Subject: Matched radio controlled racing sailboats for our clubs

Hello,

We run the training and hire fleets of a group of lakeside and harbour sailing clubs. Our present boats are all different, so races are unfair and repairs are slow. We want one radio controlled racing sailboat to the International One Metre class, with its largest rig, at 60 boats a year. Volunteers will look after them with hand tools.

The class fixes these points:
- length 1,000 mm at most, of which at least the first 10 mm is soft
- draught 370 to 420 mm
- ready to sail, 4,000 g or more; we want to be as close to that as possible
- fin and bulb together 2,500 g at most; rudder with its stock 75 g at most
- two controls only: rudder and sheets
- mainsail leech 1,610 to 1,620 mm, foot 350 to 360 mm; jib luff 1,320 to 1,330 mm, leech 1,245 to 1,255 mm, foot 375 to 385 mm

On the water, a charge must last three hours. The sheets should run from hard in to fully out within 3 seconds, the booms should swing at least 70 degrees to either side, and the rudder 40 degrees. Gusts lay these boats flat; they must come up again and stay dry where it matters. Juniors hold the sheet stick hard in long after the sails are in, and nothing may break when they do. If the radio signal is lost, the boat must not sail on under power.

The boats see fresh and salt water, collisions and concrete slipways. The rig has to come off by hand without cutting a line, and fit a rack 2 m long. Either motor or the battery must be changeable at the lakeside.

We can pay about €1,500 a boat without the transmitter, with all tooling paid off over the first year's boats.

Regards,
Fleet manager

## Design

**What the class leaves open**

Length, draught, ballast and sails are given. I can choose how to reach 4,000 g with the weight low, how one motor works two sheets, and how to build 60 boats without costly tools.

The keel sets the rig's loads. With the boat flat on its side, the bulb gives 20 N × 0.395 m = 8 N m about the waterline. The rig takes some of that back, so I count on 7 N m. The sails' pressure acts about 0.9 m above the keel's resistance, so the wind can hold about 7 / 0.9 = 8 N. The shrouds stand 72 mm off the centreline: 7 / 0.072 = 97 N, taken as 100 N.

**A shell that lifts off its plug**

A glass and epoxy hull would be stiffer for its weight, but each one takes hours of hand work. At this price I form hull, foredeck and aft deck from ASA, 1.2 mm thick, which also stands sunlight. The boat is widest, 166 mm, at the joint. The topsides lean in 3.5° above and below it, so each shell releases. A 1.5 × 14 mm strip behind the joint laps hull and decks by 7 mm each. A 12 mm silicone bumper covers the bow.

Thin sheet can't take the rig, so a mast well and a fin box, both printed in PA12, and two beams of ABS channel join mast, shrouds and keel directly.

**Ballast that survives a slipway**

Lead would make a slimmer bulb, but concrete dents it. I cast the bulb in brass: about 242 cm³ × 8.5 g/cm³ = 2,060 g, 39 mm across. The price is more drag.

A carbon fin would be lighter, but needs moulds and layup. The fin is milled from 6061-T6 aluminium, 85 mm chord and 6.4 mm thick at the root. Held flat with 23 N at its end it bends 23 × 330³ / (3 × 69,000 × 850) = 4.7 mm. It weighs about 400 g, so the keel comes to 2,460 g. An M4 stud draws the fin's tapered head into its box; the head stops 1 mm short of the well's floor so that the tapers seat first.

**Two sheets on one winch**

Easing the booms fully takes about 250 mm of line. A lever swinging 90° would need an arm of 250 / (2 × sin 45°) = 177 mm, and the hull is under 164 mm wide inside. A 30 mm drum does it with some to spare in three turns: 3 × π × 30.5 = 287 mm. At 460° per second that takes 2.3 s. The winch itself is set to these three turns, and the sheets are tied so that, hauled in, it stops 4 mm before the mainsheet's hook meets its lead. Spare winches are set alike.

If the mainsail took all 8 N at half its foot, it would turn the boom with 1.4 N m. At the sheet's 200 mm radius that is 7 N sideways. Close-hauled, the sheet rises 22 mm while it runs 14 mm sideways, so its pull is about 13 N. The winch gives 0.75 / 0.01525 = 49 N at its rating.

A jammed sheet sets the strength, or a winch whose travel is set wrong, so that a held stick hauls a hook onto its deck lead. The winch then stalls at 2.2 / 0.01525 = 144 N, or about 290 N on a sheave that turns the line back. The sheave block therefore has a 110 mm pad on the hull's side. The mainsheet's post stands on a tray with a leg to the hull's floor, and a 30 × 70 mm pad backs the deck under the jib's lead. A shock cord round a third sheave keeps the sheets taut on the drum.

**Steering below 75 g**

The blade is 210 mm deep with a 70 to 45 mm chord. At 1.5 m/s and full stall it feels about 13 N. Acting some 15 mm behind the stock, that is 0.2 N m, against 0.33 N m rated from a standard servo. Servo arm and tiller are both 17 mm, so 45° in gives 45° out. At a 1 N m stall the pushrod carries 83 N at full lock; at 2.5 mm diameter it holds about 200 N as a column.

The 4 mm stainless stock bends at the tube's foot: 13 N × 99 mm / 6.0 mm³ = 215 MPa. That asks for cold-drawn 316, since annealed bar would be at its yield. Blade and stock should weigh 73 g. The stock turns in a greased brass tube that ends 40 mm above the waterline.

**A rig that unhooks**

A two-part mast would pack shorter but adds a joint where the tube works hardest. From heel to crane the rig is 1.79 m, so one piece fits the rack. The tube is 7075-T6, 11 × 0.5 mm.

A mast stepped on deck would lean on its stays alone. This one stands in a socket 75 mm deep, and a thumb screw sets its bend at deck level. The upper half is pre-bent 5° forward. Straightening it takes 71,700 × 228 × 0.087 / 850 = 1.7 N m, which the backstay supplies, and this tightens the forestay.

Shrouds and sheets end in bent wire hooks; the jib's swivel cord and the backstay slip over open deck hooks. Sliding bowsies set the lines. The main boom turns on two small ball races.

**Belly from flat film**

A moulded sail needs a mould for every shape. I cut four main and three jib panels flat from 0.1 mm polyester film. At each seam the lower panel's edge is 0.6 mm full, so taping it to the next panel gives belly on either tack.

**Keeping water off the electrics**

Battery, receiver and switch sit in foam in a round pot with a screwed lid and an O-ring. Winch and servo stay outside, where some water can reach them, so both are waterproof. That costs 5 g over a plain servo. Three-core extension leads run to them through a grommet and end in sockets under two taped hatches. Two aerials lie on different axes. The receiver has a failsafe, set to ease the sheets and hold the rudder hard over.

With the rudder centred, a boat on a run would sail on, since eased sails still pull there. At 45° and 1.5 m/s the blade's 13 N push the stern sideways with 13 × cos 45° = 9.2 N, 0.37 m behind the fin's middle. That turns the boat with 3.4 N m, while 8 N in the mainsail can set 1.4 N m against it.

**Sixty boats without hard tooling**

Injection moulds would never pay back here. Trays, block, well and boom fittings are powder printed, which allows hull-shaped bonding faces. Spars are drawn tube; drum, sheaves and plugs are turned; flat pieces are cut from sheet. The tooling is the plugs, two small rubber moulds, the bulb's pattern, a broach for the drum, and simple forms and jigs. Winch and servo share one standard case size. Winch, servo, receiver, battery, bearings and screws are bought.

**Building and mending**

Bow piece, transom, rudder tube and sheave block go into the open hull, then fin box, inwales, mast well, winch and rudder. The decks close it, carrying their ledges, pot and servo tray. Keel and rig follow. The boat is then weighed, and two brass correctors are sawn to suit and bedded through the hatches.

To change the winch, peel the fore hatch, unscrew the drum, undo four screws and pull the plug. The servo comes out the same way under the aft hatch, once its arm is unscrewed. The battery comes out through the pot's mouth. A new winch is run hard in before its drum goes on. The drum, with both sheets wound up, then goes on the tooth that stops the mainsheet's hook short of its lead; one tooth is 3.8 mm of line.

**Check against the brief**

- Soft bow: met, 12 mm. Length: 1,000 mm nominal over the drain's bung, with no margin, so each boat is to be measured. Any plus tolerance is a miss, so the bumper must be drawn 1 mm shorter, which leaves 11 mm soft.
- Draught: about 415 mm by calculation; floating trim to be tested.
- Weight: to be tested. I expect about 3,995 g before correctors, so there is little room for heavy parts.
- Keel: 2,460 g by calculation; each one is to be weighed, since 2% more brass in the casting would use up the margin. Rudder: 73 g, to be weighed.
- Two controls: met, one winch for both sheets and one rudder servo.
- Sails: met as drawn; main leech 1,618 and foot 357 mm, jib luff 1,322, leech about 1,250 and foot 380 mm. Main leech and jib luff have only 2 mm to spare, so they are to be measured after taping.
- Three hours: 1,000 mAh / 0.3 A = 3.3 h from a new pack. Worn to 80% it gives 2.7 h, a miss, so a larger pack must be found that fits the pot; the mean current is to be tested.
- Sheets: 2.3 s at the winch's stated speed; to be tested under load.
- Swing: met, 85° main, 80° jib, 45° rudder. Fully eased, the mainsail lies on a shroud.
- Held stick: sheave block, post and deck are laid out for stall, but their strength is still to be worked out, at up to 290 N on each, since all three turn a sheet. If a boom is caught, its sheet's hook bends at 144 × 2.8 / 0.27 = 1,490 MPa, at or past the yield of hard 301 wire, so it needs thicker wire. The lines' strength and the motor's heating are to be tested. A stalled motor can't be expected to last, since 144 N is three times the winch's rating, so its travel is set to end 4 mm before the mainsheet's hook meets its lead. Each boat is to be tried with stick and trim held hard in.
- Recovery from a knock-down: to be tested. The pot is sealed, but some water can enter the hull by the rudder tube and the open sheet leads, so the transom has a drain. The plugs of winch and servo join in that wet hull, unsealed; they need watertight sleeves, which aren't in the model yet. Winch and servo are waterproof, since a plain servo isn't sealed against that water; the servo's price and weight are to be checked.
- Collisions and slipways: to be tested.
- Salt water: to be tested. Brass beside aluminium relies on paint and anodising, so rinse after salt. The tiller and the servo's arm are still bare aluminium, on stainless steel and brass, and must be anodised too.
- Signal loss: to be tested from a run. The failsafe eases the sheets, which stops the drive when the boat heads upwind, but on a run the eased sails go on pulling. It therefore holds the rudder hard over: 3.4 N m against the mainsail's 1.4 N m should round the boat up until its sails flap. But the rudder also brakes, and at 1.5 × √(1.4 / 3.4) = 0.96 m/s the two are equal, so the turn is to be worked out with that loss of speed.
- Rig: met, off by hand, 1.79 m. Its fore-and-aft bend in gusts is to be tested.
- Lakeside changes: met; each hatch opening costs new tape.
- Price: not costed, so €1,500 isn't shown; parts, labour and a sixtieth of the tooling are to be added up before release. Formed shells, printing, flat-cut sails and the metal keel serve it.

**Lost signal, wet servo, held stick**

The model below carries the waterproof servo, and its winch stops 4 mm before the mainsheet's hook meets the lead. The failsafe and the winch's travel are settings, made in receiver and winch before a boat leaves the bench. All three hold up its release: no club gets a boat until they are tried afloat.

design.py (build123d, millimetres) builds the pieces and their assembly, and ends with product, the parts list, where each made piece names the folder of its shop programs. Its other words: bodies: what moves as one, the first standing still; joins: how the copies of a body hold; joints: a tree, each at 0 in the pose drawn; holds_by: the pair that keeps a setting, or hand, or load; loops: pins that close a linkage; couples: gears, screws, belts and cables; cables: drawn only; order: each copy with the way it comes from, and how far; show: about six seconds of the product at work; comes_out: pulls right out; flexes: a piece that bends as the hinge; bends: pressed aside as the other moves; yearly: how many are made in a year; spec: the ratings, loads, sizes and flows of such a product; drives: what moves each axis; balances: it walks, flies, swims or balances. Part 1 of 4:

FILE: design.py
"""Boat frame: x aft from the bow, y to starboard, z up from the sheer, where the decks begin to round."""
import functools
import math

from build123d import *


# ---------------------------------------------------------------- hull and decks
LENGTH = 1000
BUMPER = 12  # the soft bow
BUNG_H = 5
STERN = LENGTH - BUNG_H
WALL = 1.2
BOND = 0.05  # glue line
PRINT_PLAY = 0.3  # across a printed socket or spigot that is bonded
TRIM = 0.09  # the shells are trimmed so far short of where they meet, and the joint is filled
WATERLINE = -54
FLARE = 3.5  # of the topsides, degrees
JOINT_Z = -7  # hull and decks meet here, on the flat of the topsides
LINES = [  # x, half beam, depth under the sheer, fullness in per cent
    (12, 7, 60, 60), (100, 31, 76, 60), (200, 52, 90, 61), (300, 65, 101, 63), (400, 74, 109, 66), (500, 80, 112, 68),
    (600, 83, 111, 68), (700, 82, 104, 68), (800, 79, 90, 67), (900, 74, 70, 64), (STERN, 67, 46, 60)]
STEP = 512  # where the foredeck ends on the side decks
FOREDECK = [  # x, height of the crown, its radius, width of the shoulder
    (12, 22, 30, 4), (100, 27, 70, 15), (200, 27, 150, 18), (270, 27.4, 180, 18), (300, 28, 180, 18),
    (400, 30, 180, 17), (420, 30.4, 180, 17), (470, 37, 135, 14), (STEP, 43, 105, 12)]
AFT_DECK = [(STEP, 18, 300, 7), (STERN, 14, 300, 7)]
END_PLATE = 2  # bow piece and transom
INWALE_T, INWALE_LAP = 1.5, 7  # a strip behind the joint; it laps hull and decks so far each
INWALE_GAP = [(BUMPER, 0.6), (500, 0.7), (750, 0.8), (900, 0.9), (STERN, 1.4)]  # x, depth of the adhesive behind the joint
DRAIN_Z, DRAIN_D, BUNG_D = -11, 14, 24
BUNG_SHOULDER, BUNG_GRIP = 18, 3  # its head stands so far off the transom, for the fingers
BUNG_WALL, BUNG_SQUEEZE, BUNG_BEAD, BUNG_DEPTH = 1.8, 0.25, 0.2, 6

# hatches: the deck's rows, front, back, half width at the front and at the back, width of the tape
FORE_HATCH = (FOREDECK, 302, 400, 45, 55, 16)
AFT_HATCH = (AFT_DECK, 739, 927, 58, 47, 14)
HATCH_R, HATCH_GAP = 14, 0.4
TAPE_T = 0.3
LEDGE_W, LEDGE_T = 10, 1
FORE_LEDGE_T, LEAD_PAD, LEAD_PAD_HOLE = 1.5, (30, 70, 3), 4.2  # the fore ledge runs on under the jib sheet's lead as a pad: length, width, corner radius

# mast well
MAST_X = 508
WELL_FRONT, WELL_CORNER = 493, 68
WELL_RIM = [(STEP, WELL_CORNER), (538, 62), (563, 46), (574, 24), (576, 0)]
WELL_SOLE = [(STEP, 36), (532, 34), (551, 26), (560, 14), (562, 0)]
WELL_FLOOR, WELL_WALL, WELL_BASE, FLANGE = -22, 1.6, -25, 6
SCUPPER_X, SCUPPER_D = 520, 3  # drains the well through the fin box to the sea
HEEL_DRAIN, HEEL_FALL = 2.5, 25  # from the mast's socket to the scupper: diameter, degrees
RAM_Z, RAM_D, RAM_HEAD, RAM_SHANK, RAM_THREAD = 29, 20, 3.5, 13, 4
RAM_RELIEF = (3, 1.5)  # diameter and width
SHROUD_EYE = (521, 72.3)
BEAM_X, BEAM_W, BEAM_H, BEAM_WALL, BEAM_L, BEAM_LEAN = 519, 10, 6, 2, 104, 36
BEAM_TOP, BEAM_TAB = (67.5, -5), 5  # y, z of the upper end; thickness of the tabs it is bonded to

# radio pot
POT_X, POT_D, POT_WALL, POT_FLOOR, POT_TOP = 643, 63, 1.2, -53, 18.5
POT_FLANGE = [(566, 45), (590, 50), (620, 54), (655, 50), (678, 35), (688, 0)]
POT_FLANGE_T, POT_BED = 1, 0.3  # the flange lies on a bed of sealant
NECK_D, NECK_RIM, NECK_H, NECK_DEPTH = POT_D - 2 * POT_WALL - PRINT_PLAY, 66, 2, 10.5
LID_D, LID_H, LID_CHAMFER, LID_THREAD, LID_PITCH, LID_SPIGOT = 64, 2.5, 1, 55, 1.5, 12
LID_RELIEF, LID_HOLLOW = (53, 4.2, 7.2), (48, 2.5)  # diameter, from, to; diameter, depth
SEAL_BORE, SEAL_CORD, SEAL_GROOVE, SEAL_LAND = 54, 1.5, (54.6, 1, 3.1), 56.9  # O-ring 54 x 1.5; its groove: diameter, from, to
SEAL_SEAT, SEAL_DEPTH, SEAL_LEAD_IN = 57.2, 4.5, (0.4, 1)  # the bore that it seals in, squeezed by 13 per cent
GRIP_D, GRIP_DEPTH, GRIP_BAR, GRIP_ROUND = 47, 10, 5, 4.5  # two wells in the lid leave a bar for finger and thumb
GROMMET_Y, GROMMET_Z, GROMMET_HOLE, GROMMET_PANEL, GROMMET_RIM = -30.4, -8, 10, 1.5, 14
BATTERY, RECEIVER, SWITCH = (15, 30, 56), (10, 22, 36), (10, 18, 30)
BATTERY_X, RECEIVER_X, SWITCH_X = 0, -16, 16  # from the pot's centre
PLUG, PLUG_PITCH, PLUG_SUNK = (7.8, 2.5, 14), 2.54, 8  # three-pin 2.54 mm servo plug
SOCKET = (10, 4.2, 18)  # on the end of an extension lead
FOAM_T, FOAM_GRIP = 12, 1.5  # two layers; their pockets are cut so much too small

# ---------------------------------------------------------------- keel and rudder
FIN_X, FIN_CHORD, FOIL_TAIL = 525, 85, 0.6
FIN_T, FIN_END_T = 6.4, 6.1  # thickness at the root, and at both ends
FIN_HEAD = (3, 31)  # where the head's two tapers end along the chord, under the well's floor
FIN_ROOT = -106  # where they begin
FIN_DRAW = 1  # the head ends so far short of the well's floor, so that its stud draws the tapers home
STUD_X, STUD_HOLE, STUD_D, STUD_TAP = 550, 4.5, 4, 13  # M4
STUD_DRILL = (3.3, 16)  # diameter and depth
TENON, TENON_FOOT = (12, 48), -444  # along the chord
BOX_PLAY, BOX_WALL, BOX_FLANGE = 0.02, 1.7, 9
BOX_PEGS, PEG_D, PEG_L = [(494.5, -88), (591, -68)], 2.5, 2.5  # x, z; they locate the two halves
PEG_SLOT = 1.2  # the aft peg's hole is so much longer than wide, for the unlike shrinkage of two prints
BULB_NOSE, BULB_Z, BULB_TILT = 375, -449, 2
BULB = [(0, 0), (5, 4.8), (20, 10), (50, 15), (90, 18.2), (140, 19.4), (190, 18.5), (240, 15.2), (290, 9.9), (330, 4.7), (350, 1.6)]  # brass needs 39 mm where lead has 35
BULB_NUT_Z, BULB_NUT_D = -456, 12
CORRECTOR, CORRECTOR_X = (30, 10, 5), (362, 772)
HEEL_Z, MAST_PLAY, MAST_RAKE = -100, 0.3, 3  # the socket lets the mast lean so far at its mouth

RUDDER_X, STOCK_D, STOCK_PLAY, STOCK_IN_BLADE = 931, 4, 0.06, 35
RUDDER_SPAN, RUDDER_ROOT, RUDDER_TIP = 210, (70, 6.8, 18), (45, 3.6, 9)  # chord, thickness, nose ahead of the stock
RUDDER_Z, RUDDER_SLOPE = -66, 13  # the blade's top at the stock, and its rise along the hull
TUBE_D, TUBE_FOOT, TUBE_TOP = 6, -65, -14
TILLER_R, TILLER_HUB, TILLER_H, TILLER_T, STOCK_FLAT = 17, 12, 6.5, 2, 0.5
ACCESS_D = 10  # over the stock, under the tape's tab
BRACE_Z, BRACE_T, BRACE_X = -25, 3.5, (921, 940)
ROD_D, ROD_EYE, ROD_FLAT_L, ROD_HOLE, PIVOT_D, PIVOT_PLAY = 2.5, 3, 12, 2.1, 2, 0.15
RUDDER_SWING = 45

# ---------------------------------------------------------------- winch, servo and sheets
CASE_L, CASE_W, CASE_UP, CASE_DOWN, CASE_AXIS = 40.4, 20, 10, 26.7, 10.1  # standard servo case
EAR_L, EAR_T, EAR_PITCH, EAR_HOLE = 54.5, 2.5, (49.5, 10), 4.4
COLLAR_D, COLLAR_H = 13, 1.6
SPLINE_D, SPLINE_ROOT, SPLINE_H, SPLINE_CUT, SPLINE_TEETH = 5.9, 5.3, 3.8, 3.4, 25  # standard 25-tooth servo spline
CASE_MID = CASE_AXIS - CASE_L / 2
SPLINE_TOP = CASE_UP + COLLAR_H + SPLINE_H
EAR_HOLES = [(CASE_MID + i * EAR_PITCH[0] / 2, j * EAR_PITCH[1] / 2) for i in (-1, 1) for j in (-1, 1)]
HORN_T, HORN_TOP = 2, SPLINE_TOP + 1.2
PILOT, BOSS_D, BOSS_H, WASHER_T = 2.3, 6.4, 11, 0.5  # for tapping screws 2.9 x 13
WINCH_X, WINCH_Z, WINCH_TURNS = 352, -50, 3
TRAY_X, TRAY_W, TRAY_T, LOCK_X = (-44, 34), 34, 4, 27  # from the winch's axis
LIP_L, LIP_H, LIP_RAMP = 30, 3.5, (5, 2)  # the lips over the tray's aft end
SUPPORT_WALL, TRAY_LEAD_IN = 2, 1
DRUM_D, DRUM_RIM, DRUM_H, DRUM_FLANGE, DRUM_HUB = 30, 36, 9, 1.5, 3.6
DRUM_HOLLOW, SPLINE_PLAY, LINE_D, LINE_HOLE = 24, 0.04, 0.5, 1.2
DRUM_Z = WINCH_Z + SPLINE_TOP - SPLINE_CUT
LINE_Z, LINE_HOLE_Z = DRUM_Z + DRUM_H / 2, DRUM_H - DRUM_FLANGE - 1
SERVO_X, SERVO_Z = 800, -24
CHANNEL_W, CHANNEL_WALL, WING_X, WING_Y = 30, 1.2, (694, 736), 52
LEG_WEB, LEG_TOE = 4, 6  # the tray's leg: its web stands so far ahead of the post, and its sides taper to this
LEG_FOOT = (20, 38)  # its foot, which is bonded to the hull's floor
LIMBER_D, LIMBER_Z = 6, (0, -88)  # drain holes in its web
LINK_Z = SERVO_Z + HORN_TOP - HORN_T / 2
SHEAVE_AT, SHEAVE_D, SHEAVE_RIM, SHEAVE_H = (795, 54.5, -42), 12, 15, 5.2  # three on one axle, beside the aft hatch
SHEAVE_BORE, SHEAVE_GROOVE, SHEAVE_AXLE, SHEAVE_INSERT, SHEAVE_PLAY = 4.1, 2, 20, 8, 0.15  # on a shoulder screw 4 x 20
BLOCK_L, BLOCK_CHEEK, BLOCK_GUARD, PAD_T = 110, 3, -55, 1.5  # the guard reaches so many degrees inboard of dead aft
GUIDE_LEAD, GUIDE_EYE = (387, 57.5, -30), (316, 54, -38)  # jib sheet and elastic, beside the fore hatch
GUIDE_HOLE, GUIDE_T, GUIDE_H = 3, 6, 10
KNOT_X, ELASTIC_D = 400, 1.5  # where the elastic is tied to both sheets, hauled in
LEAD_CLIP = (490, -25, -40)
WINCH_SOCKET_AT, SERVO_SOCKET_AT = (366, -62), (764, -30)  # x, z; one under each hatch
POST_D, POST_BORE, POST_TOP = 6, 4, 24  # the boom clears it at any rake and twist
LEAD_RIM, LEAD_H, LEAD_SHANK, LEAD_BORE, JIB_LEAD_X = 7, 2, 4, 1.5, 409
LEAD_MOUTHS, LEAD_CHAMFER = (2.8, 4), 0.8
EYE_D, EYE_WIRE, EYE_BORE, EYE_SHANK, EYE_PILOT = 3, 2, 3.2, 12, 2.3
EYE_RISE, EYE_HOLE, EYE_OPEN = 4, 3.2, 55  # of its centre over the deck; its hole there; degrees that a deck hook is open
BACKSTAY_X = STERN - 7

# ---------------------------------------------------------------- rig
MAST_D, BOOM_D, SPAR_WALL = 11, 10, 0.5
MAST_TOP, HOUNDS_Z, SHROUD_Z, SPREADER_Z = 1672, 1444, 1250, 604
PRE_BEND, PRE_BEND_SPAN = 5, (800, 1650)  # degrees forward, between two heights; 23 N of backstay straighten it, and give 28 N of forestay
HOOK_WIRE, HOOK_R, HOOK_SPAN, HOOK_TAIL = 1.4, 2.8, 11, 2  # S-hook: radius of its two bends, and between their centres
HOOK_BENDS, HOOK_HOLE, HOOK_LEAN = (190, 280), 1.8, 21  # degrees of its bill and its eye; its hole in the mast, and its lean there
WIRE_D, FERRULE, FERRULE_AT = 0.5, (2, 1.2, 5), 9  # stays; their ferrules: outside, bore, length; from the eye
PLUG_CAP, PLUG_CHAMFER = 2, 0.5
PLUG_DEPTH, PLUG_PLAY, PLUG_BORE, CRANE_TANG, CRANE_SLOT = 10, 0.2, 2.55, 4.5, 1.6
CRANE_L, CRANE_H, CRANE_T, CRANE_RISE = 42, 7, 1.5, 10
SPREADER_REACH, SPREADER_D = 49, 3
SPREADER_WALL, SPREADER_PIN, SPREADER_TIP, SHROUD_HOLE = 0.4, 2, 2, 1
GOOSE_AXIS, GOOSE_FOOT, GOOSE_H, GOOSE_W, GOOSE_LUG = 13, -5, 48, 14, 6  # the axis lies so far behind the mast's centre
GOOSE_ROUND, GOOSE_BORE, M2_CLEAR, M3_CLEAR = 5, 11.1, 2.2, 3.2
GOOSE_SCREWS = (13, 25)  # over its foot
RACE_BORE, RACE_D, RACE_W, RACE_INNER, RACE_RIM, RACE_FLANGE = 4, 9, 4, 5.6, 10.3, 1  # flanged ball bearing F684
RACE_PRESS, END_FLOAT = 0.01, 0.2  # of the races in their N7 seats; of the shaft between them
BOOM_PIN, FORK_W = 2, 12  # spring pin
FORK_SLOT_H = 11  # the slot for the knuckle runs on under the tack's lug
KNUCKLE_D, KNUCKLE_H, SHAFT_HEAD = 7, 12, 13.5
KICKER_Z, KICKER_ROD, KICKER_EYE, KICKER_D = -16, 70, 3.5, 3
KICKER_PIN_Z, KICKER_BAND_W = -10.5, 18
KICKER_LUG, KICKER_LUG_R, KICKER_LUG_SPREAD = 4.6, 4, 30  # thickness, radius round the bolt, degrees each side
YOKE_L, YOKE_T, YOKE_END, YOKE_WINDOW, YOKE_LEG, YOKE_FORK = 32, 6, 4, 16, 2, 11
WHEEL_D, WHEEL_L = 8, 6
BOOM_Z, MAIN_PITCH, MAIN_EASED, MAIN_SWING = 52, 1.5, 4, 85
MAIN_BOOM = (14, 356)  # its ends, from the gooseneck's axis
MAIN_TACK, KICKER_BAND, MAIN_TAIL, MAIN_DOWNHAUL, MAIN_SHEET, MAIN_CLEW = 7, 60, 110, 135, 200, 336
JIB_PIVOT_X, JIB_Z, JIB_PITCH, JIB_EASED, JIB_SWING = 176, 48, 3.6, 10, 80
JIB_BOOM = (-92, 308)  # its ends, from the swivel
JIB_STAY, JIB_TACK, JIB_DOWNHAUL, JIB_SHEET, JIB_CLEW, JIB_LEECH = -80, -66, -15, 220, 285, 304
WEIGHT_D, WEIGHT_END, WEIGHT_L, WEIGHT_AT, WEIGHT_ROD, WEIGHT_SOCKET = 9, 5, 32, -125, 2.5, 12
BAND_D, BAND_W, BAND_EYE, LUG_T, LUG_HOLE = 13, 7, 9, 3, 3.1
THIMBLE_D, THIMBLE_WALL, THIMBLE_RIM = 3, 0.5, 4.5  # tubular rivet DIN 7340
SLIDER_PLAY, SLIDER_SLIT, SLIDER_JAWS, SLIDER_SCREW = 0.1, 1.2, 5.6, -8.5  # over its two jaws; height of their screw
RING_D, RING_WIRE, CORD_D = 7.4, 1.2, 0.8
RING_Z, CLEW_EYE, TACK_EYE = 13.2, 17.3, 20.5  # the split rings and the sails' eyelets over the booms' centres
BOWSIE, BOWSIE_HOLE, BOWSIE_PITCH = (16, 5.5, 1.5), 1.5, 5
SCREW_EYE, SCREW_WIRE, SCREW_STEM, SCREW_BODY, SCREW_L = 3, 1.4, 34, 4, 68  # rigging screw: bore and wire of the eye, where the body begins, its diameter, where it ends

FILM, SEAM, SEAM_TAPE, BATTEN_T = 0.1, 8, 0.02, 0.8
LAYER = FILM + SEAM_TAPE
CAMBER_R = 380
BROADSEAM = 0.6  # each panel's upper edge is cut so full: taped at an even lap, the seams give a belly to either side
EYELET_HOLE, EYELET_BORE, EYELET_RIM = 3.2, 2.6, 5.5
MAIN_LUFF, MAIN_LUFF_X, LUFF_ROUND = 1585, -3, 3.5  # the luff is cut round, for the bend of the mast
LUFF_GAP, JIB_RISE = 2.4, 7.7  # from the forestay to the jib's cloth, and along it from the boom's eye to the tack
LUFF_TAPE, TAPE_ENDS = 10, (54, 100)  # width; tape and pocket end so far from tack and head
POCKET_R, POCKET_W, POCKET_LEAN = 0.5, 10, 2.1  # the fold round the forestay, and its two legs
MAIN_LEECH = [(7, 357), (432, 305), (832, 235), (1222, 130), (MAIN_LUFF, 18)]  # height, width of the cloth; class limits: leech 1610 to 1620, foot 350 to 360
MAIN_ROUND, MAIN_SEAM_SLOPE, SEAM_DROP = 2, 9, 22
BATTENS = (102, 102, 76)
JIB_LUFF, JIB_HALF, JIB_HEAD, JIB_ROUND, JIB_SEAMS = 1322, 192, 18, 3, (460, 880)  # class limits: luff 1320 to 1330, leech 1245 to 1255, foot 375 to 385
FINGER_W = 13
MAIN_FINGERS = [(80, 125), (64, 118), (47, 108), (28, 98), (6, 92)]  # degrees up from the foot, length
JIB_FINGERS = [(81, 116), (65, 110), (48, 101), (28, 92), (5, 86)]
HEAD_PATCH, TACK_PATCH = 125, 45
TELLTALE, TELLTALE_AT, TELLTALE_RISE = (90, 6), (10, 595), 13  # a ribbon on each side of the jib

# ---------------------------------------------------------------- what follows from the sizes
ON_FLOOR = (Align.CENTER, Align.CENTER, Align.MIN)
HANGING = (Align.CENTER, Align.CENTER, Align.MAX)
AXIS_X = MAST_X + GOOSE_AXIS
POST_X = AXIS_X + MAIN_SHEET
RACE_FOOT, RACE_SPAN = GOOSE_FOOT - RACE_FLANGE, GOOSE_H + 2 * RACE_FLANGE
INSIDE = WALL + BOND
FIN_SLOT = BOX_PLAY + BOX_WALL + 2 * BOND  # round the fin, in the hull
FIN_TOP = WELL_BASE - FIN_DRAW
FIN_SECTIONS = [(TENON_FOOT - 1, FIN_END_T), (FIN_ROOT, FIN_T), (WELL_BASE, FIN_END_T)]  # z, thickness
INWALE_LOW, INWALE_HIGH = JOINT_Z - INWALE_LAP, JOINT_Z + INWALE_LAP
SHEAVE_PITCH = SHEAVE_H + SHEAVE_PLAY
AFT_DECK_HOLES = [(POT_X, POT_D + 0.4), (POST_X, POST_D + 2 * BOND), (RUDDER_X, ACCESS_D), (BACKSTAY_X, EYE_HOLE)]
FAR = 200  # past any section of the hull


def sin(degrees):
    return math.sin(math.radians(degrees))


def cos(degrees):
    return math.cos(math.radians(degrees))


def tan(degrees):
    return math.tan(math.radians(degrees))


def fair(rows, x):
    """A row at x, on smooth curves through the given rows; straight on beyond their ends."""
    def slope(i, j):
        near = rows[max(i - 1, 0):i + 2]
        rates = [(b[j] - a[j]) / (b[0] - a[0]) for a, b in zip(near, near[1:])]
        if len(rates) == 1 and len(rows) > 2:
            return (3 * rates[0] - slope(1 if i == 0 else i - 1, j)) / 2
        return 2 * rates[0] * rates[-1] / (rates[0] + rates[-1]) if rates[0] * rates[-1] > 0 else 0

    k = min(max(sum(r[0] <= x for r in rows) - 1, 0), len(rows) - 2)
    a, b, columns = rows[k], rows[k + 1], range(1, len(rows[0]))
    h = b[0] - a[0]
    t = (x - a[0]) / h
    if not 0 <= t <= 1:
        end = k + (t > 1)
        return [rows[end][j] + slope(end, j) * (x - rows[end][0]) for j in columns]
    return [(1 + 2 * t) * (1 - t) ** 2 * a[j] + t * (1 - t) ** 2 * h * slope(k, j)
            + t * t * (3 - 2 * t) * b[j] + t * t * (t - 1) * h * slope(k + 1, j) for j in columns]


def stations(first, last, step):
    count = round((last - first) / step)
    return [first + (last - first) * k / count for k in range(count + 1)]


def both_sides(points):
    """Half an outline that ends on the centreline, carried on round the other side."""
    return points + [(x, -y) for x, y in points[-2::-1]]


def deck_height(x, y=0):
    crown, radius, _ = fair(FOREDECK if x < STEP else AFT_DECK, x)
    return crown - radius + math.sqrt(radius ** 2 - y ** 2)


def hull_section(x, inset=0, skirt=0):
    half, depth, fullness = fair(LINES, x)
    half, depth, full = half - inset, depth - inset + JOINT_Z, fullness / 100
    lean = min(depth * tan(FLARE), 0.25 * (half + inset))
    side = [(half, 0), (half - lean * full, -depth * full), ((half - lean) * full, -depth), (0, -depth)]
    rim = half + skirt * tan(FLARE)
    with BuildSketch() as section:
        with BuildLine():
            Bezier(*side)
            Bezier(*[(-y, z) for y, z in side])
            Polyline((half, 0), *([(rim, skirt), (-rim, skirt)] if skirt else []), (-half, 0))
        make_face()
    return Pos(0, JOINT_Z) * section.sketch


def deck_section(rows, x, inset=0, skirt=0):
    crown, radius, shoulder = fair(rows, x)
    half = fair(LINES, x)[0]
    turn = math.asin((half - shoulder) / radius)
    y, z = (radius - inset) * math.sin(turn), crown - radius + (radius - inset) * math.cos(turn)
    half -= inset
    reach, flat = 0.6 * (half - y), 0.7 * z - JOINT_Z
    side = [*[(half - up * tan(FLARE), JOINT_Z + up) for up in (0, flat / 2, flat)], (y + reach, z - reach * math.tan(turn)), (y, z)]
    rim = half + skirt * tan(FLARE)
    with BuildSketch() as section:
        with BuildLine():
            Bezier(*side)
            ThreePointArc((y, z), (0, crown - inset), (-y, z))
            Bezier(*[(-u, v) for u, v in side])
            Polyline((half, JOINT_Z), *([(rim, JOINT_Z - skirt), (-rim, JOINT_Z - skirt)] if skirt else []), (-half, JOINT_Z))
        make_face()
    return section.sketch


def whole_section(x, inset=0):
    """Hull and deck together, across the boat at x."""
    with BuildSketch() as section:
        add(hull_section(x, inset))
        add(deck_section(FOREDECK if x < STEP else AFT_DECK, x, inset))
    return section.sketch


@functools.cache
def hull_body(inset=0, skirt=0):
    """All that lies so far inside the hull's surface, a little past both ends."""
    with BuildPart() as body:
        loft([Plane.YZ.offset(x) * hull_section(x, inset, skirt) for x in stations(BUMPER - 5, STERN + 7, 33)])
    return body.part


@functools.cache
def deck_body(fore, inset=0, skirt=0):
    """All that lies so far under the foredeck's or the aft deck's surface, a little past both ends."""
    rows = FOREDECK if fore else AFT_DECK
    with BuildPart() as body:
        loft([Plane.YZ.offset(x) * deck_section(rows, x, inset, skirt) for x in stations(rows[0][0] - 5, rows[-1][0] + 7, 15 if fore else 33)])
    return body.part


def slab(x0, x1, y0, y1, z0, z1):
    return Solid.make_box(x1 - x0, y1 - y0, z1 - z0, Plane((x0, y0, z0)))


def over_deck(fore, x0, x1, inset=INSIDE):
    """The deck and the air above it, from x0 to x1: taken from what is bonded under it."""
    with BuildPart() as air:
        add(slab(x0, x1, -FAR, FAR, JOINT_Z + 1, FAR))
        add(deck_body(fore, inset), mode=Mode.SUBTRACT)
    return air.part


def under_hull(x0, x1, inset=INSIDE):
    """The hull and the water round it, from x0 to x1: taken from what is bonded into it."""
    with BuildPart() as water:
        add(slab(x0, x1, -FAR, FAR, -FAR, JOINT_Z - 1))
        add(hull_body(inset), mode=Mode.SUBTRACT)
    return water.part


def hull_pad(x0, x1, z0, z1, thickness=PAD_T):
    """A thin pad on the starboard side; under_hull trims its back."""
    with BuildPart() as pad:
        add(slab(x0, x1, 0, FAR / 2, z0, z1))
        add(hull_body(INSIDE + thickness), mode=Mode.SUBTRACT)
    return pad.part


def floor_place(x, length):
    """On the hull's floor, for a bar of that length that lies fore and aft."""
    front, back = (WALL - fair(LINES, x + side * length / 2)[1] for side in (-1, 1))
    return Pos(x, 0, (front + back) / 2 + 0.2) * Rot(0, -math.degrees(math.atan2(back - front, length)), 0)


def foil(chord, thickness, nose=0):
    """A symmetric NACA four-digit section with a square trailing edge, its nose at x = nose."""
    upper = [(nose + chord * f, foil_half(f, thickness)) for f in (1 - cos(k * 7.5) for k in range(12, -1, -1))]
    with BuildSketch() as section:
        with BuildLine():
            Spline(*both_sides(upper))
            Line(upper[0], (upper[0][0], -upper[0][1]))
        make_face()
    return section.sketch


def foil_half(f, thickness):
    """Half the thickness at the fraction f of the chord."""
    shape = 5 * (0.2969 * math.sqrt(f) - 0.126 * f - 0.3516 * f ** 2 + 0.2843 * f ** 3 - 0.1036 * f ** 4)
    return (thickness - 0.3 * FOIL_TAIL) * shape + f * FOIL_TAIL / 2


def fin_outline(grow):
    with BuildSketch() as outline:
        add(foil(FIN_CHORD, FIN_T, FIN_X))
        offset(amount=grow)
    return outline.sketch


def hatch_outline(hatch, inset):
    """The tape's outer edge, or a line so far inside it; x from the hatch's front."""
    _, front, back, front_half, back_half, _ = hatch
    length, spread = back - front, (back_half - front_half) / (back - front)
    ends = [(x, front_half + spread * x - inset) for x in (inset, length - inset)]
    with BuildSketch() as outline:
        Polygon(*[(x, -y) for x, y in ends], *ends[::-1], align=None)
        fillet(outline.vertices(), max(HATCH_R - inset, 4))
    return outline.sketch


def hatch_opening(hatch):
    """In the deck, under the middle of the tape."""
    return Pos(hatch[1], 0) * hatch_outline(hatch, hatch[5] / 2)


def hatch_place(hatch):
    """On the crown at the hatch's front, x along the ridge."""
    _, front, back, *_ = hatch
    return Pos(front, 0, deck_height(front)) * Rot(0, -math.degrees(math.atan2(deck_height(back) - deck_height(front), back - front)), 0)


def hatch_radius(hatch):
    return fair(hatch[0], hatch[1])[1]


def well_plan(side, grow=0):
    """The well seen from above: square in front, ahead of the bulkhead, and a curve through side behind it."""
    with BuildSketch() as plan:
        with BuildLine():
            back = [(x + grow * (1 - y / side[0][1]), y + grow * (y / side[0][1])) for x, y in side]
            Spline(*both_sides(back))
            Polyline(back[0], (WELL_FRONT - 10, back[0][1]), (WELL_FRONT - 10, -back[0][1]), (back[0][0], -back[0][1]))
        make_face()
    return plan.sketch


def behind_bulkhead(ahead=0):
    """All that lies behind the bulkhead's aft face, or behind a line so far ahead of it."""
    front, corner = WELL_FRONT - ahead, STEP - ahead
    with BuildSketch() as plan:
        with BuildLine():
            ThreePointArc((corner, WELL_CORNER), (front, 0), (corner, -WELL_CORNER))
            Polyline((corner, WELL_CORNER), (corner, FAR), (STEP + FAR, FAR), (STEP + FAR, -FAR), (corner, -FAR), (corner, -WELL_CORNER))
        make_face()
    return plan.sketch


# ================================================================ hull and decks
def make_hull():
    with BuildPart() as hull:
        add(hull_body())
        add(slab(BUMPER, STERN, -FAR, FAR, -FAR, JOINT_Z - TRIM), mode=Mode.INTERSECT)
        add(hull_body(WALL), mode=Mode.SUBTRACT)
        extrude(fin_outline(FIN_SLOT), amount=-FAR, dir=(0, 0, 1), mode=Mode.SUBTRACT)  # for the fin box's collar
        with Locations((RUDDER_X, 0, 0)):
            Hole(TUBE_D / 2 + BOND, FAR)
        with Locations((SCUPPER_X, 0, 0)):
            Hole(SCUPPER_D / 2, FAR)
    return hull.part


def make_foredeck():
    with BuildPart() as deck:
        add(deck_body(True))
        add(slab(BUMPER, STEP - TRIM, -FAR, FAR, JOINT_Z + TRIM, FAR), mode=Mode.INTERSECT)
        add(deck_body(True, WALL), mode=Mode.SUBTRACT)
        extrude(behind_bulkhead(), amount=FAR, both=True, mode=Mode.SUBTRACT)
        extrude(hatch_opening(FORE_HATCH), amount=FAR, both=True, mode=Mode.SUBTRACT)
        with Locations((JIB_PIVOT_X, 0, 0)):
            Hole(EYE_HOLE / 2, FAR)
        with Locations((JIB_LEAD_X, 0, 0)):
            Hole(POST_BORE / 2, FAR)
    return deck.part


def make_aft_deck():
    with BuildPart() as deck:
        add(deck_body(False))
        add(slab(STEP + TRIM, STERN, -FAR, FAR, JOINT_Z + TRIM, FAR), mode=Mode.INTERSECT)
        add(deck_body(False, WALL), mode=Mode.SUBTRACT)
        extrude(well_plan(WELL_RIM), amount=FAR, both=True, mode=Mode.SUBTRACT)
        extrude(hatch_opening(AFT_HATCH), amount=FAR, both=True, mode=Mode.SUBTRACT)
        for x, d in AFT_DECK_HOLES:
            with Locations((x, 0, 0)):
                Hole(d / 2, FAR)
        with Locations(*[(SHROUD_EYE[0], side * SHROUD_EYE[1], 0) for side in (-1, 1)]):
            Hole(EYE_HOLE / 2, FAR)
    return deck.part


def inwale_face(x):
    """Half the width over the inwales' outer faces."""
    return fair(LINES, x)[0] - WALL - fair(INWALE_GAP, x)[0]


def inwale_line(inward=0):
    """Points of the starboard inwale's outer face, or of a line so far inside it."""
    rows = stations(BUMPER + END_PLATE + 0.2, STERN - END_PLATE - 0.2, 40)
    return [Vector(x, inwale_face(x)) + Vector(inwale_face(x + 1) - inwale_face(x - 1), -2).normalized() * inward for x in rows]


def make_inwale():
    # The starboard one; turned over, it fits to port. It is bedded in methacrylate adhesive, which fills the joint
    outer, inner = inwale_line(), inwale_line(INWALE_T)
    with BuildPart() as inwale:
        with BuildSketch():
            with BuildLine():
                Spline(*outer)
                Spline(*inner)
                Line(outer[0], inner[0])
                Line(outer[-1], inner[-1])
            make_face()
        extrude(amount=INWALE_HIGH - INWALE_LOW, dir=(0, 0, 1))
    return inwale.part


def make_bow_piece():
    with BuildPart() as plate:
        extrude(whole_section(BUMPER, INSIDE + BOND), amount=END_PLATE, dir=(0, 0, 1))
    return plate.part


def make_transom():
    with BuildPart() as plate:
        extrude(whole_section(STERN, INSIDE + BOND), amount=END_PLATE, dir=(0, 0, 1))
        with Locations((0, DRAIN_Z, 0)):
            Hole(DRAIN_D / 2, FAR)
    return plate.part


def make_bumper():
    """It carries the bow's section on to a rounded stem."""
    rows = [(BUMPER, 1, 1), (7, 0.8, 0.99), (3, 0.6, 0.97), (1, 0.42, 0.95), (0, 0.22, 0.93)]  # x, part of the width, part of the height
    with BuildPart() as bumper:
        loft([Plane.YZ.offset(x) * whole_section(BUMPER).transform_geometry(Matrix([[wide, 0, 0, 0], [0, high, 0, 0], [0, 0, 1, 0]])) for x, wide, high in rows])
    return bumper.part


def make_bung():
    """Hollow and squeezed in its hole, with a low bead behind the transom and a mushroom head; z = 0 is the transom's outer face."""
    r = DRAIN_D / 2
    neck = r + BUNG_SQUEEZE
    with BuildPart() as bung:
        with BuildSketch(Plane.XZ):
            Polygon((0, BUNG_GRIP - 1), (neck - BUNG_WALL - 0.2, BUNG_GRIP - 1), (neck - BUNG_WALL + 0.1, -BUNG_DEPTH), (r - 0.6, -BUNG_DEPTH),
                    (neck + BUNG_BEAD, -END_PLATE - 1), (neck, -END_PLATE), (neck, 0), (BUNG_SHOULDER / 2 - 0.2, 0), (BUNG_SHOULDER / 2, BUNG_GRIP),
                    (BUNG_D / 2, BUNG_GRIP), (BUNG_D / 2 - 0.1, BUNG_H - 0.6), (BUNG_D / 2 - 2, BUNG_H), (0, BUNG_H), align=None)
        revolve(axis=Axis.Z)
    return bung.part


def crowned(outline, hatch, low, thickness):
    """A sheet of that outline, rolled to the deck's crown; its underside lies low over the deck's surface."""
    radius = hatch_radius(hatch)
    with BuildPart() as sheet:
        with BuildSketch(Plane.YZ):
            with Locations((0, -radius)):
                Circle(radius + low + thickness)
                Circle(radius + low, mode=Mode.SUBTRACT)
        extrude(amount=2 * FAR, both=True)
        extrude(outline, amount=radius / 2, both=True, mode=Mode.INTERSECT)
    return sheet.part


def hatch_cover(hatch):
    return crowned(hatch_outline(hatch, hatch[5] / 2 + HATCH_GAP), hatch, -WALL, WALL)


def hatch_frame(hatch, outer, inner, tab=0):
    with BuildSketch() as frame:
        add(hatch_outline(hatch, outer))
        if tab:
            with Locations((RUDDER_X - hatch[1] - 1, 0)):
                RectangleRounded(tab, tab + 4, 8)
        add(hatch_outline(hatch, inner), mode=Mode.SUBTRACT)
    return frame.sketch


def hatch_ledge(hatch, thickness, lead_x=None):
    # Under the edge of the opening; the cover lies on it, and its pad backs the deck round a sheet's lead
    with BuildSketch() as ledge:
        add(hatch_frame(hatch, (hatch[5] - LEDGE_W) / 2, (hatch[5] + LEDGE_W) / 2))
        if lead_x:
            with Locations((lead_x - hatch[1], 0)):
                RectangleRounded(*LEAD_PAD)
                Circle(LEAD_PAD_HOLE / 2, mode=Mode.SUBTRACT)
    return crowned(ledge.sketch, hatch, -INSIDE - thickness, thickness)


def make_fore_hatch_cover():
    return hatch_cover(FORE_HATCH)


def make_aft_hatch_cover():
    return hatch_cover(AFT_HATCH)


def make_fore_hatch_ledge():
    return hatch_ledge(FORE_HATCH, FORE_LEDGE_T, JIB_LEAD_X)


def make_aft_hatch_ledge():
    return hatch_ledge(AFT_HATCH, LEDGE_T)


def make_fore_hatch_tape():
    return crowned(hatch_frame(FORE_HATCH, 0, FORE_HATCH[5]), FORE_HATCH, BOND, TAPE_T)


def make_aft_hatch_tape():
    return crowned(hatch_frame(AFT_HATCH, 0, AFT_HATCH[5], tab=2 * ACCESS_D), AFT_HATCH, BOND, TAPE_T)


# ================================================================ structure inside
def mast_slot(grow=0, mouth=1.0):
    """The mast socket's section: round at the heel, long at the mouth."""
    d = MAST_D + MAST_PLAY + 2 * grow
    with BuildSketch() as slot:
        with Locations((MAST_X, 0)):
            SlotOverall(d + 0.2 + 2 * MAST_RAKE * mouth, d)
    return slot.sketch


def beam_place(side):
    """The middle of a shroud beam's back, z along it; side is -1 to port."""
    y, z = BEAM_TOP
    return Pos(BEAM_X, side * (y - BEAM_L / 2 * sin(BEAM_LEAN)), z - BEAM_L / 2 * cos(BEAM_LEAN)) * Rot(-side * BEAM_LEAN + (0 if side > 0 else 180), 0, 0)


def make_mast_well():
    """The tub round the mast with the ram bulkhead and the shroud pads: one thick moulding that takes the rig's loads."""
    rim_z, flange_z = 4, 2
    pad_y = inwale_face(STEP - 1) - INWALE_T - BOND
    with BuildPart() as flanges:  # bonded under the decks
        extrude(Pos(0, 0, flange_z) * well_plan(WELL_RIM, FLANGE), amount=20, dir=(0, 0, 1))
        add(slab(STEP, STEP + FAR, -FAR, FAR, -FAR, FAR), mode=Mode.INTERSECT)
        add(deck_body(False, INSIDE + WELL_WALL), mode=Mode.SUBTRACT)
    with BuildPart() as arch:
        extrude(Pos(0, 0, flange_z) * behind_bulkhead(FLANGE), amount=50, dir=(0, 0, 1))
        add(deck_body(True, INSIDE + WELL_WALL), mode=Mode.SUBTRACT)
        extrude(Pos(0, 0, flange_z) * behind_bulkhead(2), amount=50, dir=(0, 0, 1))  # the bulkhead
        with Locations(Plane.YZ.offset(WELL_FRONT + 1)), Locations((0, RAM_Z)):
            Cylinder(5, 17, align=HANGING)  # the ram's boss, closed toward the hull
        extrude(behind_bulkhead(), amount=FAR, both=True, mode=Mode.SUBTRACT)
    with BuildPart() as hollow:
        loft([Pos(0, 0, WELL_FLOOR) * well_plan(WELL_SOLE), Pos(0, 0, rim_z) * well_plan(WELL_RIM), Pos(0, 0, 30) * well_plan(WELL_RIM)], ruled=True)
        extrude(behind_bulkhead(), amount=FAR, both=True, mode=Mode.INTERSECT)
    with BuildPart() as well:
        thick = WELL_WALL + 0.4
        loft([Pos(0, 0, WELL_BASE) * well_plan(WELL_SOLE, -0.8), Pos(0, 0, rim_z - 0.5) * well_plan(WELL_RIM, thick), Pos(0, 0, 20) * well_plan(WELL_RIM, thick)], ruled=True)
        extrude(behind_bulkhead(2), amount=FAR, both=True, mode=Mode.INTERSECT)
        add(flanges.part)
        for side in (-1, 1):
            y0, y1 = sorted((side * (BEAM_TOP[0] - 7), side * pad_y))
            add(slab(STEP - 1, BEAM_X + BEAM_H + 3, y0, y1, BEAM_TOP[1] + BOND, 12))  # shroud pad
            with BuildSketch(Plane.YZ.offset(BEAM_X - BOND)):  # the beam is bonded to this tab
                with Locations(Pos(side * BEAM_TOP[0], BEAM_TOP[1]) * Rot(0, 0, -side * BEAM_LEAN)), Locations((0, -6)):
                    Rectangle(BEAM_W - 1, 18)
            extrude(amount=-BEAM_TAB)
        add(over_deck(False, STEP, STEP + FAR), mode=Mode.SUBTRACT)
        add(arch.part)
        add(over_deck(True, WELL_FRONT - 20, STEP), mode=Mode.SUBTRACT)
        add(hollow.part, mode=Mode.SUBTRACT)
        extrude(mast_slot(), amount=-FAR, dir=(0, 0, 1), mode=Mode.SUBTRACT)
        with Locations((STUD_X, 0, WELL_FLOOR)):
            Hole(STUD_HOLE / 2, 5)
        with Locations((SCUPPER_X, 0, WELL_FLOOR)):
            Hole(SCUPPER_D / 2, 5)
        with Locations(Plane.YZ.offset(WELL_FRONT)), Locations((0, RAM_Z)):
            Hole(2.5, 8)  # heat-set insert M4
            Hole(2.2, 13)
        with Locations(*[(SHROUD_EYE[0], side * SHROUD_EYE[1], 10) for side in (-1, 1)]):
            Hole(EYE_PILOT / 2, 14)
    return well.part


def fin_profile(grow=0):
    """The tapered head of the fin seen from the side, and so much round it."""
    with BuildSketch() as profile:
        Polygon((FIN_X - 1, FIN_ROOT - 30), (FIN_X + FIN_CHORD + 1, FIN_ROOT - 30), (FIN_X + FIN_CHORD + 1, FIN_ROOT),
                (FIN_X + FIN_HEAD[1], WELL_BASE), (FIN_X + FIN_HEAD[0], WELL_BASE), (FIN_X - 1, FIN_ROOT), align=None)
        if grow:
            offset(amount=grow, kind=Kind.INTERSECTION)
    return profile.sketch


def fin_blank(grow=0):
    """The foil, which thins from its root toward both ends, and so much round it."""
    with BuildPart() as blank:
        loft([Pos(0, 0, z) * foil(FIN_CHORD + 2 * grow, thickness + 2 * grow, FIN_X - grow) for z, thickness in FIN_SECTIONS], ruled=True)
    return blank.part


def peg_seats(d):
    """Seen from the side: a circle at the fore peg, and at the aft peg a slot that points at it."""
    fore, aft = BOX_PEGS
    with BuildSketch() as seats:
        with Locations(fore):
            Circle(d / 2)
        with Locations(aft):
            SlotCenterToCenter(PEG_SLOT, d, rotation=math.degrees(math.atan2(aft[1] - fore[1], aft[0] - fore[0])))
    return seats.sketch


@functools.cache
def fin_box():
    # Fin slot, scupper and tapered mast socket between bonding flanges. The halves are abraded, primed and bonded round the waxed fin, so that its tapers seat without play; their collar fills the hull's slot
    top, low = WELL_BASE - BOND, FIN_ROOT - 15
    drain, drain_l = Pos(MAST_X, 0, HEEL_Z) * Rot(0, 90 + HEEL_FALL, 0), (SCUPPER_X - MAST_X) / cos(HEEL_FALL)
    with BuildPart() as case:
        extrude(Pos(0, 0, low) * fin_outline(BOX_PLAY + BOX_WALL), amount=top - low, dir=(0, 0, 1))
        extrude(Plane.XZ * fin_profile(BOX_PLAY + BOX_WALL), amount=10, both=True, mode=Mode.INTERSECT)
        add(under_hull(FIN_X - 10, FIN_X + FIN_CHORD + 10, 0), mode=Mode.SUBTRACT)
    with BuildPart() as slot:
        add(fin_blank(BOX_PLAY))
        extrude(Plane.XZ * fin_profile(BOX_PLAY), amount=10, both=True, mode=Mode.INTERSECT)
    with BuildPart() as box:
        with BuildSketch(Plane.XZ):
            front = MAST_X - MAST_D / 2 - MAST_RAKE - BOX_FLANGE
            Polygon((front, low), (FIN_X + FIN_CHORD + BOX_FLANGE + 5, low), (FIN_X + FIN_HEAD[1] + BOX_FLANGE, top), (front, top), align=None)
        extrude(amount=BOX_WALL, both=True)
        loft([Pos(0, 0, low) * mast_slot(BOX_WALL, 0), Pos(0, 0, HEEL_Z) * mast_slot(BOX_WALL, 0), Pos(0, 0, top) * mast_slot(BOX_WALL)], ruled=True)
        with Locations((SCUPPER_X, 0, low)):
            Cylinder(SCUPPER_D / 2 + BOX_WALL + 0.1, top - low, align=ON_FLOOR)
        with Locations(drain):
            Cylinder(HEEL_DRAIN / 2 + BOX_WALL, drain_l, align=ON_FLOOR)
        extrude(Plane.XZ * peg_seats(PEG_D + 2 * BOX_WALL), amount=PEG_L + BOX_WALL, both=True)
        add(slab(front, FIN_X + FIN_CHORD + BOX_FLANGE, -12, 12, low, FIN_ROOT - 1.5))  # foot, bonded to the hull
        add(slab(front + 4, FIN_X + FIN_HEAD[1] + 5, -12, 12, top - 3, top))  # rim, bonded under the well's floor, which closes the slot
        for side in (-1, 1):
            with BuildSketch(Plane.YZ.offset(BEAM_X - BOND)):  # the beam is bonded to this tab
                with Locations(Pos(side * BEAM_TOP[0], BEAM_TOP[1]) * Rot(0, 0, -side * BEAM_LEAN)), Locations((0, 2 - BEAM_L)):
                    Rectangle(BEAM_W, 26)
            extrude(amount=-BEAM_TAB)
        add(under_hull(front - 10, FIN_X + FIN_CHORD + 30), mode=Mode.SUBTRACT)
        add(case.part)
        add(slot.part, mode=Mode.SUBTRACT)
        loft([Pos(0, 0, HEEL_Z) * mast_slot(0, 0), Pos(0, 0, WELL_BASE) * mast_slot()], ruled=True, mode=Mode.SUBTRACT)
        with Locations((SCUPPER_X, 0, 0)):
            Hole(SCUPPER_D / 2, FAR)
        with Locations(drain * Pos(0, 0, -HEEL_DRAIN)):
            Cylinder(HEEL_DRAIN / 2, drain_l + HEEL_DRAIN, align=ON_FLOOR, mode=Mode.SUBTRACT)
    return box.part


def fin_box_half(side):
    with BuildPart() as half:
        add(fin_box())
        split(bisect_by=Plane.XZ.offset(-side * BOND / 2), keep=Keep.TOP if side < 0 else Keep.BOTTOM)
        if side > 0:
            with Locations(Plane.XZ), Locations(*BOX_PEGS):
                Cylinder(PEG_D / 2, 2 * PEG_L)
        else:
            extrude(Plane.XZ * peg_seats(PEG_D + PRINT_PLAY), amount=PEG_L + PRINT_PLAY, both=True, mode=Mode.SUBTRACT)
    return half.part


def make_port_fin_box():
    return fin_box_half(-1)


def make_starboard_fin_box():
    return fin_box_half(1)


def make_shroud_beam():
    # A channel along z with its back on x = 0 and both ends mitred
    mitre = BEAM_W / 2 * tan(BEAM_LEAN)
    with BuildPart() as beam:
        with BuildSketch():
            Rectangle(BEAM_H, BEAM_W, align=(Align.MIN, Align.CENTER))
            with Locations((BEAM_WALL, 0)):
                Rectangle(BEAM_H, BEAM_W - 2 * BEAM_WALL, align=(Align.MIN, Align.CENTER), mode=Mode.SUBTRACT)
        extrude(amount=BEAM_L, both=True)
        with BuildSketch(Plane.YZ):
            Polygon((-BEAM_W, -BEAM_L / 2 + 2 * mitre), (BEAM_W, -BEAM_L / 2 - 2 * mitre), (BEAM_W, BEAM_L / 2 + 2 * mitre), (-BEAM_W, BEAM_L / 2 - 2 * mitre), align=None)
        extrude(amount=2 * BEAM_H, both=True, mode=Mode.INTERSECT)
    return beam.part


def make_corrector():
    with BuildPart() as bar:
        Box(*CORRECTOR, align=ON_FLOOR)
    return bar.part


def make_jib_pivot_support():
    # A strut from the hull's floor to the deck, which takes the pull of the jib's hook; the inwales stand on its cross arm
    floor, deck = -fair(LINES, JIB_PIVOT_X)[1], deck_height(JIB_PIVOT_X)
    with BuildPart() as strut:
        with Locations((JIB_PIVOT_X, 0, floor - 5)):
            Box(10, 2, deck - floor + 10, align=ON_FLOOR)
            Box(2, 10, deck - floor + 10, align=ON_FLOOR)
            Box(24, 20, 11, align=ON_FLOOR)
        with Locations((JIB_PIVOT_X, 0, INWALE_LOW - BOND)):
            Box(3, FAR, 6, align=HANGING)
        with Locations((JIB_PIVOT_X, 0, deck + 5)):
            Box(26, 20, 9, align=HANGING)
            Cylinder(EYE_D + 1, EYE_SHANK + 8, align=HANGING)
            Hole(EYE_PILOT / 2, 5 + EYE_SHANK + 1)
        add(under_hull(JIB_PIVOT_X - 20, JIB_PIVOT_X + 20), mode=Mode.SUBTRACT)
        add(over_deck(True, JIB_PIVOT_X - 20, JIB_PIVOT_X + 20), mode=Mode.SUBTRACT)
    return strut.part


def make_backstay_pad():
    # Bonded to the transom and under the deck
    with BuildPart() as pad:
        add(slab(BACKSTAY_X - 5, STERN - END_PLATE - BOND, -10, 10, 0.5, 20))
        add(over_deck(False, BACKSTAY_X - 20, STERN), mode=Mode.SUBTRACT)
        with Locations((BACKSTAY_X, 0, 0)):
            Hole(EYE_PILOT / 2, FAR)
    return pad.part


# ================================================================ keel
def bulb_frame():
    """At the bulb's nose, x along its axis."""
    return Pos(STUD_X, 0, BULB_Z) * Rot(0, BULB_TILT, 0) * Pos(BULB_NOSE - STUD_X, 0, 0)


def bulb_edge(x, side=1):
    """Height of the bulb's top (1) or bottom (-1) at x."""
    return BULB_Z - (x - STUD_X) * tan(BULB_TILT) + side * fair(BULB, x - BULB_NOSE)[0]


def fin_side():
    """The fin seen from the side: tapered head, blade, shoulders on the bulb, tenon."""
    nose, tail = FIN_X - 1, FIN_X + FIN_CHORD + 1
    front, back = (FIN_X + x for x in TENON)
    shoulder = lambda x: (x, bulb_edge(x) + 0.5)
    with BuildSketch() as side:
        Polygon(shoulder(nose), shoulder(front), (front, TENON_FOOT), (back, TENON_FOOT), shoulder(back), shoulder(tail), (tail, FIN_ROOT),
                (FIN_X + FIN_HEAD[1], WELL_BASE), (FIN_X + FIN_HEAD[0], WELL_BASE), (nose, FIN_ROOT), align=None)
        with Locations((STUD_X, WELL_BASE)):
            Rectangle(FIN_CHORD, 2 * FIN_DRAW, mode=Mode.SUBTRACT)
    return side.sketch


def make_fin():
    with BuildPart() as fin:
        add(fin_blank())
        extrude(Plane.XZ * fin_side(), amount=FIN_T, both=True, mode=Mode.INTERSECT)
        with Locations((STUD_X, 0, FIN_TOP), (STUD_X, 0, TENON_FOOT)):
            Hole(STUD_D / 2, STUD_TAP)
            Hole(STUD_DRILL[0] / 2, STUD_DRILL[1])
    return fin.part

def tenon_socket():
    with BuildSketch() as socket:
        add(foil(FIN_CHORD, FIN_END_T + 0.3, FIN_X))
        with Locations((FIN_X + sum(TENON) / 2, 0)):
            Rectangle(TENON[1] - TENON[0] + 4.4, 2 * FIN_T, mode=Mode.INTERSECT)
        fillet([v for v in socket.vertices() if abs(abs(v.X - FIN_X - sum(TENON) / 2) - (TENON[1] - TENON[0] + 4.4) / 2) < 0.01], 2.1)
    return socket.sketch


@functools.cache
def bulb_casting():
    with BuildPart() as casting:
        with BuildSketch():
            with BuildLine():
                Spline(*BULB, tangents=[(0, 1), (1, -0.17)], tangent_scalars=[1, 1])
                Polyline(BULB[-1], (BULB[-1][0], 0), BULB[0])
            make_face()
        revolve(axis=Axis.X)
    return bulb_frame() * Rot(45, 0, 0) * casting.part


def make_bulb():
    with BuildPart() as bulb:
        add(bulb_casting())
        extrude(Pos(0, 0, TENON_FOOT) * tenon_socket(), amount=30, dir=(0, 0, 1), mode=Mode.SUBTRACT)
        with Locations(Pos(STUD_X, 0, BULB_NUT_Z - 30) * Rot(180, 0, 30)):
            CounterBoreHole(STUD_HOLE / 2, BULB_NUT_D / 2, 30, 50)
    return bulb.part


# ================================================================ rudder
def rudder_rows():
    """Chord, thickness, nose and height of the two sections that the blade is ruled between."""
    rise = 14  # the root section is carried up so far, and the top is cut from it
    over = [r + (r - t) * rise / RUDDER_SPAN for r, t in zip(RUDDER_ROOT, RUDDER_TIP)]
    return [(*over, rise), (*RUDDER_TIP, -RUDDER_SPAN)]


def rudder_side():
    """The blade seen from the side: its top follows the hull, with a seat for the tube, and its tip is rounded."""
    nose, tail = -RUDDER_ROOT[2] - 2, RUDDER_ROOT[0] - RUDDER_ROOT[2] + 3
    tip_nose, tip_tail = -RUDDER_TIP[2] - 1, RUDDER_TIP[0] - RUDDER_TIP[2] + 1
    with BuildSketch() as side:
        with BuildLine():
            Polyline((tip_tail, 5 - RUDDER_SPAN), (tail, tail * tan(RUDDER_SLOPE)), (5, 0), (-3, 0), (nose, nose * tan(RUDDER_SLOPE)), (tip_nose, 7 - RUDDER_SPAN))
            ThreePointArc((tip_nose, 7 - RUDDER_SPAN), (12, 0.5 - RUDDER_SPAN), (tip_tail, 5 - RUDDER_SPAN))
        make_face()
    return side.sketch


def make_rudder_blade():
    with BuildPart() as blade:
        loft([Pos(0, 0, z) * foil(chord, thickness, -nose) for chord, thickness, nose, z in rudder_rows()], ruled=True)
        extrude(Plane.XZ * rudder_side(), amount=FIN_T, both=True, mode=Mode.INTERSECT)
        Hole(STOCK_D / 2, STOCK_IN_BLADE + 1)
    return blade.part


TILLER_Z = LINK_Z + TILLER_T / 2 - TILLER_H
STOCK_TOP = TILLER_Z + TILLER_H + 1 - RUDDER_Z
STOCK_KEY = (STOCK_TOP - TILLER_H - 0.25, STOCK_TOP - 2.25)


def make_rudder_stock():
    # Knurled where it is bonded into the blade, with a flat for the tiller's screw
    with BuildPart() as stock:
        with Locations((0, 0, -STOCK_IN_BLADE)):
            Cylinder((STOCK_D - STOCK_PLAY) / 2, STOCK_IN_BLADE + STOCK_TOP, align=ON_FLOOR)
        chamfer(stock.edges().filter_by(GeomType.CIRCLE), 0.3)
        add(slab(-STOCK_D, STOCK_FLAT - STOCK_D / 2, -STOCK_D, STOCK_D, *STOCK_KEY), mode=Mode.SUBTRACT)
    return stock.part


def make_rudder_tube():
    # Greased; it ends well above the waterline
    with BuildPart() as tube:
        Cylinder(TUBE_D / 2, TUBE_TOP - TUBE_FOOT, align=ON_FLOOR)
        chamfer(tube.edges().filter_by(GeomType.CIRCLE), 0.2)
        Hole(STOCK_D / 2, FAR)
    return tube.part


def tiller_outline():
    hub, tip = TILLER_HUB / 2, 3
    lean = math.degrees(math.asin((hub - tip) / TILLER_R))
    flank = [(hub * cos(lean), -hub * sin(lean)), (tip * cos(lean), -TILLER_R - tip * sin(lean))]
    other = [(-x, y) for x, y in flank]
    with BuildSketch() as outline:
        with BuildLine():
            ThreePointArc(flank[0], (0, hub), other[0])
            Line(*other)
            ThreePointArc(other[1], (0, -TILLER_R - tip), flank[1])
            Line(*flank)
        make_face()
    return outline.sketch


def make_tiller():
    # Its set screw looks forward, to the hatch, and is set with thread lock
    with BuildPart() as tiller:
        extrude(Pos(0, 0, TILLER_H) * tiller_outline(), amount=TILLER_T, dir=(0, 0, -1))
        Cylinder(TILLER_HUB / 2, TILLER_H - TILLER_T, align=ON_FLOOR)
        Hole(STOCK_D / 2, FAR)
        with Locations((0, -TILLER_R, 0)):
            Hole(PIVOT_D / 2, FAR)  # M2
        with Locations(Plane.YZ), Locations((0, TILLER_H / 2)):
            Cylinder(1.5, TILLER_HUB, align=HANGING, mode=Mode.SUBTRACT)  # M3
    return tiller.part


ROD_SPAN, ROD_FLAT = RUDDER_X - SERVO_X, 0.2 * ROD_D  # between the eyes; half their thickness
ROD_Z = LINK_Z + TILLER_T / 2 + PIVOT_PLAY + ROD_FLAT


def flattened_end(d, eye, length, bore):
    """A rod's end, hammered flat about z = 0 and pierced at the origin; it runs out to round along x."""
    flat = (1.96 * d, 0.4 * d)
    with BuildPart() as end:
        with BuildSketch(Plane.YZ.offset(-eye)):
            Rectangle(*flat)
        extrude(amount=length)
        with BuildSketch(Plane.YZ.offset(length - eye)):
            Rectangle(*flat)
        with BuildSketch(Plane.YZ.offset(length - eye + 1.2 * d)):
            Circle(d / 2)
        loft()
        Hole(bore / 2, d)
    return end.part


def make_pushrod():
    # Its two eyes lie on horn and tiller, each on a screw that a nut locks from below
    end, run_out = flattened_end(ROD_D, ROD_EYE, ROD_FLAT_L, ROD_HOLE), ROD_FLAT_L - ROD_EYE + 1.2 * ROD_D
    with BuildPart() as rod:
        with Locations(Plane.YZ.offset(run_out)):
            Cylinder(ROD_D / 2, ROD_SPAN - 2 * run_out, align=ON_FLOOR)
        add(end)
        add(Pos(ROD_SPAN, 0, 0) * Rot(0, 0, 180) * end)
    return rod.part


def make_rudder_brace():
    # Across the hull; it steadies the rudder tube, and the inwales stand on its ends
    half = inwale_face(BRACE_X[1]) - 4
    with BuildPart() as brace:
        add(slab(*BRACE_X, -FAR / 2, FAR / 2, BRACE_Z, BRACE_Z + BRACE_T))
        add(slab(BRACE_X[0], BRACE_X[0] + 2, -FAR / 2, FAR / 2, BRACE_Z - 8, BRACE_Z))  # rib
        for y0, y1 in ((-FAR / 2, -half), (half, FAR / 2)):
            add(slab(*BRACE_X, y0, y1, BRACE_Z, INWALE_LOW - BOND))
        with Locations((RUDDER_X, 0, TUBE_FOOT - 2)):  # a sleeve round the tube, on a foot that is bonded to the hull
            Cylinder(TUBE_D / 2 + 1.6, TUBE_TOP - TUBE_FOOT, align=ON_FLOOR)
            Cylinder(11, 10.5, align=ON_FLOOR)
            Hole((TUBE_D + PRINT_PLAY) / 2, FAR)
        add(under_hull(BRACE_X[0] - 10, BRACE_X[1] + 10), mode=Mode.SUBTRACT)
    return brace.part
